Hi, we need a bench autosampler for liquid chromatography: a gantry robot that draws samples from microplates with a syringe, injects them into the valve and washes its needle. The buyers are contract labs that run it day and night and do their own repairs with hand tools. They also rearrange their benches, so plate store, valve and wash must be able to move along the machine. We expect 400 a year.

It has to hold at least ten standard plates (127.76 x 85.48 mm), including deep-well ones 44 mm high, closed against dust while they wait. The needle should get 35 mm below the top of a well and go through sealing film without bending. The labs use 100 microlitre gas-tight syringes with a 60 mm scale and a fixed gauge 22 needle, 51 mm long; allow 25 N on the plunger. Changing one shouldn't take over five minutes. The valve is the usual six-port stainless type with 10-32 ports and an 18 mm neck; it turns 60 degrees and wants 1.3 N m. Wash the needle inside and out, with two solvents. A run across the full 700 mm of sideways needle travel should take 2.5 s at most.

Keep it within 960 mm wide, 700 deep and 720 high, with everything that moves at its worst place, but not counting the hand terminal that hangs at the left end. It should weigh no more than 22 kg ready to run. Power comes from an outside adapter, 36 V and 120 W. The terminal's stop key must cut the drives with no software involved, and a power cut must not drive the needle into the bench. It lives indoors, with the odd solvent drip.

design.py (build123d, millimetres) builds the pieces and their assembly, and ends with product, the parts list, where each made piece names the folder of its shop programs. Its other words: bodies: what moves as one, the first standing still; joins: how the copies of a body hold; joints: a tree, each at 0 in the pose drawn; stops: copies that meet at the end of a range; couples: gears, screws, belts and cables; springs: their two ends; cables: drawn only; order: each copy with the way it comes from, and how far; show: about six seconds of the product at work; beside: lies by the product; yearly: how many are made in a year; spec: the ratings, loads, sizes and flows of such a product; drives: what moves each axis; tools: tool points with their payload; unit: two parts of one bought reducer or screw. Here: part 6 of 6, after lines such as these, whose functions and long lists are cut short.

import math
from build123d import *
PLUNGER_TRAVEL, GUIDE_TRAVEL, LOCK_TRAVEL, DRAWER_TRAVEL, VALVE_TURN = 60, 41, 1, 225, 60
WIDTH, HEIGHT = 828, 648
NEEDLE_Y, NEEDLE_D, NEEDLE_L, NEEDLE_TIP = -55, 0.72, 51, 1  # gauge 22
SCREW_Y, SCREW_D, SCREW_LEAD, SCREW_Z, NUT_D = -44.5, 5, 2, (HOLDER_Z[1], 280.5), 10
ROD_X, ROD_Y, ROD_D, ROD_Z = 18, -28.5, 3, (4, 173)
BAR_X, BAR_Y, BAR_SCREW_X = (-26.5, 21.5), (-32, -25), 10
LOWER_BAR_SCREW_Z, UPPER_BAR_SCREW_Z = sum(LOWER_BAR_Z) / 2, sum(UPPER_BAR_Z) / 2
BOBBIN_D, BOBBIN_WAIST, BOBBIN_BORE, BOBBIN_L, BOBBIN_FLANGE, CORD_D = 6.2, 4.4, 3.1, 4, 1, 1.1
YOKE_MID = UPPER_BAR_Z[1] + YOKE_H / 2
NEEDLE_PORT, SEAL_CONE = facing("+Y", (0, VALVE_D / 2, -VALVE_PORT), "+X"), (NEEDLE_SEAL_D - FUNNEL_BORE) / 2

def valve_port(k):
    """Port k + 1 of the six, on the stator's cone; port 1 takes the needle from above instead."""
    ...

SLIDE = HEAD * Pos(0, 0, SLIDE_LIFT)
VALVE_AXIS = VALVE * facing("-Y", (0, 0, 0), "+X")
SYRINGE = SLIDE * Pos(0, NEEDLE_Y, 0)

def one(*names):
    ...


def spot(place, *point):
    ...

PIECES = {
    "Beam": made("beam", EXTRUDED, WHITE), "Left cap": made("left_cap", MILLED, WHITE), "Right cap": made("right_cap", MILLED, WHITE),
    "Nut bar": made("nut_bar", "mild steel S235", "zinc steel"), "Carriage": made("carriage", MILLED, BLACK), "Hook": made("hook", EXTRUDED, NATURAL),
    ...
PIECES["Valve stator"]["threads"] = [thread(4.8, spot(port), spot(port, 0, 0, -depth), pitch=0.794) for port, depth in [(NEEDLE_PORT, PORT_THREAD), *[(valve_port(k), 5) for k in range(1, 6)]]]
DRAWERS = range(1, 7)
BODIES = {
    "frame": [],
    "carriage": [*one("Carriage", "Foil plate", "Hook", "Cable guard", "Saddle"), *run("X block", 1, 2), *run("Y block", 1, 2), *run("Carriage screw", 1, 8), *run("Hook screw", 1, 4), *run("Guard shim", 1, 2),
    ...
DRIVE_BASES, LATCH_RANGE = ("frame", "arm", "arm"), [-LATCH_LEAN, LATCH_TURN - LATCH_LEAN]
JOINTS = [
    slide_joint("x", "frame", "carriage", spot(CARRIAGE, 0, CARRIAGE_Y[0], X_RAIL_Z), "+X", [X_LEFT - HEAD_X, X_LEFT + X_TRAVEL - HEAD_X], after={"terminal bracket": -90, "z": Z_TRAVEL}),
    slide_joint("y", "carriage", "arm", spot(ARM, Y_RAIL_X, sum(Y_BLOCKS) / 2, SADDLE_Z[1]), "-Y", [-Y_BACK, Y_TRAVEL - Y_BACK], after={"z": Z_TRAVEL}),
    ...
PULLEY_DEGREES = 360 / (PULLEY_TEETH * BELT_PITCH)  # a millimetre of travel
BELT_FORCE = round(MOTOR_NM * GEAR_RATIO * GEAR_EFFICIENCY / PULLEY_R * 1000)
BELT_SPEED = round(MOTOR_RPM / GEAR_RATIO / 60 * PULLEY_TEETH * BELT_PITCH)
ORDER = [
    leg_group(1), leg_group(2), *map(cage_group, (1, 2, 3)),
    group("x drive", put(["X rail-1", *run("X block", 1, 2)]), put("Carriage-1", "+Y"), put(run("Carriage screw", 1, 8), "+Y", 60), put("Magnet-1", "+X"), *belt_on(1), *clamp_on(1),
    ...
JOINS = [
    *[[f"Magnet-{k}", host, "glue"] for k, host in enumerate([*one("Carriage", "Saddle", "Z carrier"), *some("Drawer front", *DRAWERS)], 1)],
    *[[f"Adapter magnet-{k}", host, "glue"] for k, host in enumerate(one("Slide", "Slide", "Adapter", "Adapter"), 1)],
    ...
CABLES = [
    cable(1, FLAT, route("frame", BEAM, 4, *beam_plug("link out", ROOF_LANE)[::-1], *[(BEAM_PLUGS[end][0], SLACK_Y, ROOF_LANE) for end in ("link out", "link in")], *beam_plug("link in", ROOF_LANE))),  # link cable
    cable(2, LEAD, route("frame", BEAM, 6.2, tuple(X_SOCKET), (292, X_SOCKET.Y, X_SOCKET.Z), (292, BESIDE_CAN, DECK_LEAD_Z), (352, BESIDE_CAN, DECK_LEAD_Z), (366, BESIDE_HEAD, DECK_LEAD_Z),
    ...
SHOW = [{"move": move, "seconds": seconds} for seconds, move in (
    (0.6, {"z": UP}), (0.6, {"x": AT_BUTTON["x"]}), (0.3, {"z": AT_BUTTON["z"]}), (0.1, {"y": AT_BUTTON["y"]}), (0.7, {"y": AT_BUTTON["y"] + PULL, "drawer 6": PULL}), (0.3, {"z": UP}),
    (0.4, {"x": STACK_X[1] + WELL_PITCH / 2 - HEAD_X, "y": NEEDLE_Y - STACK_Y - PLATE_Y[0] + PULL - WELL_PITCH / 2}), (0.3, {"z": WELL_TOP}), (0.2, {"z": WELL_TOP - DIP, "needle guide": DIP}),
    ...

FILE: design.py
product = {
    "name": "Gantry autosampler",
    "yearly": 400,
    "pieces": PIECES,
    "bodies": BODIES,
    "joins": JOINS,
    "joints": JOINTS,
    "stops": [{"joint": "z", "at": 0, "between": one("Z carrier", "Z buffer")},
              {"joint": "needle guide", "at": 0, "between": one("Yoke", "Upper bar")}, {"joint": "needle guide", "at": GUIDE_TRAVEL, "between": one("Guide foot", "Lower bar")},
              *[{"joint": "latch", "at": at, "between": ["Latch-1", "Dowel-5"]} for at in LATCH_RANGE],
              *[{"joint": f"drawer {k}", "at": at, "between": pair} for k in DRAWERS
                for at, pair in ((0, [f"Drawer front-{k}", f"Drawer housing-{k}"]), (DRAWER_TRAVEL, [f"Tray-{k}", f"Drawer block-{2 * k}"]))]],
    "couples": [*[{"follows": f"{axis} pulley", "drive": axis, "ratio": sign * PULLEY_DEGREES, "between": [f"Pulley-{k}", f"Belt clamp-{k}"], "belt": f"{axis.upper()} belt-1"} for k, (axis, sign) in enumerate(zip("xyz", (1, 1, -1)), 1)],
                *[{"follows": f"{axis} idler", "drive": f"{axis} pulley", "between": [f"Idler-{k}", f"Pulley-{k}"], "belt": f"{axis.upper()} belt-1"} for k, axis in enumerate("xyz", 1)],
                {"follows": "lead screw", "drive": "plunger", "ratio": -360 / SCREW_LEAD, "between": one("Lead screw", "Lead nut"), "unit": True},
                {"follows": "plunger rotor", "drive": "lead screw", "between": one("Small pulley", "Large pulley"), "belt": "Plunger belt-1"}],
    "springs": [{"copy": "Tension cord-1", "from": ["slide", spot(SLIDE, BAR_X[0] - BOBBIN_L / 2, ROD_Y, LOWER_BAR_SCREW_Z - 3)], "to": ["needle guide", spot(SLIDE, BAR_X[0] - BOBBIN_L / 2, ROD_Y, YOKE_MID + 3)]}],
    "drives": [*[{"joint": axis, "by": [f"Servo motor-{k}", f"Servo shaft-{k}"], "rated": BELT_FORCE, "peak": 2 * BELT_FORCE, "speed": speed} for k, (axis, speed) in enumerate(zip("xyz", (min(400, BELT_SPEED), 300, 200)), 1)],
               {"joint": "plunger", "by": one("Plunger motor", "Plunger shaft"), "rated": 30, "peak": 60, "speed": 100},
               {"joint": "valve", "by": one("Valve motor", "Valve motor shaft"), "rated": 1.5, "peak": 3, "speed": 400},
               {"joint": "guide lock", "by": one("Solenoid", "Solenoid pin"), "rated": 12, "peak": 12, "speed": 50}],
    "tools": [{"on": "Adapter-1", "at": spot(SYRINGE, 0, 0, NEEDLE_TIP), "payload_kg": 0.3}],
    "cables": CABLES,
    "beside": ["Line nut-1"],
    "order": ORDER,
    "show": SHOW,
    "spec": {"size": [WIDTH, None, HEIGHT], "volts": 36, "watts": 120,
             "flows": [{"of": "water", "bar": 2, "in": spot(VALVE_AXIS * NEEDLE_PORT, 0, 0, -2), "out": spot(VALVE_AXIS * valve_port(k), 0, 0, -2), "open": {"valve": at}, "shut": {"valve": VALVE_TURN - at}, "bore": 0.4}
                       for k, at in ((5, 0), (1, VALVE_TURN))],  # from the needle into the loop, and to waste
             "grams": 17400},
}
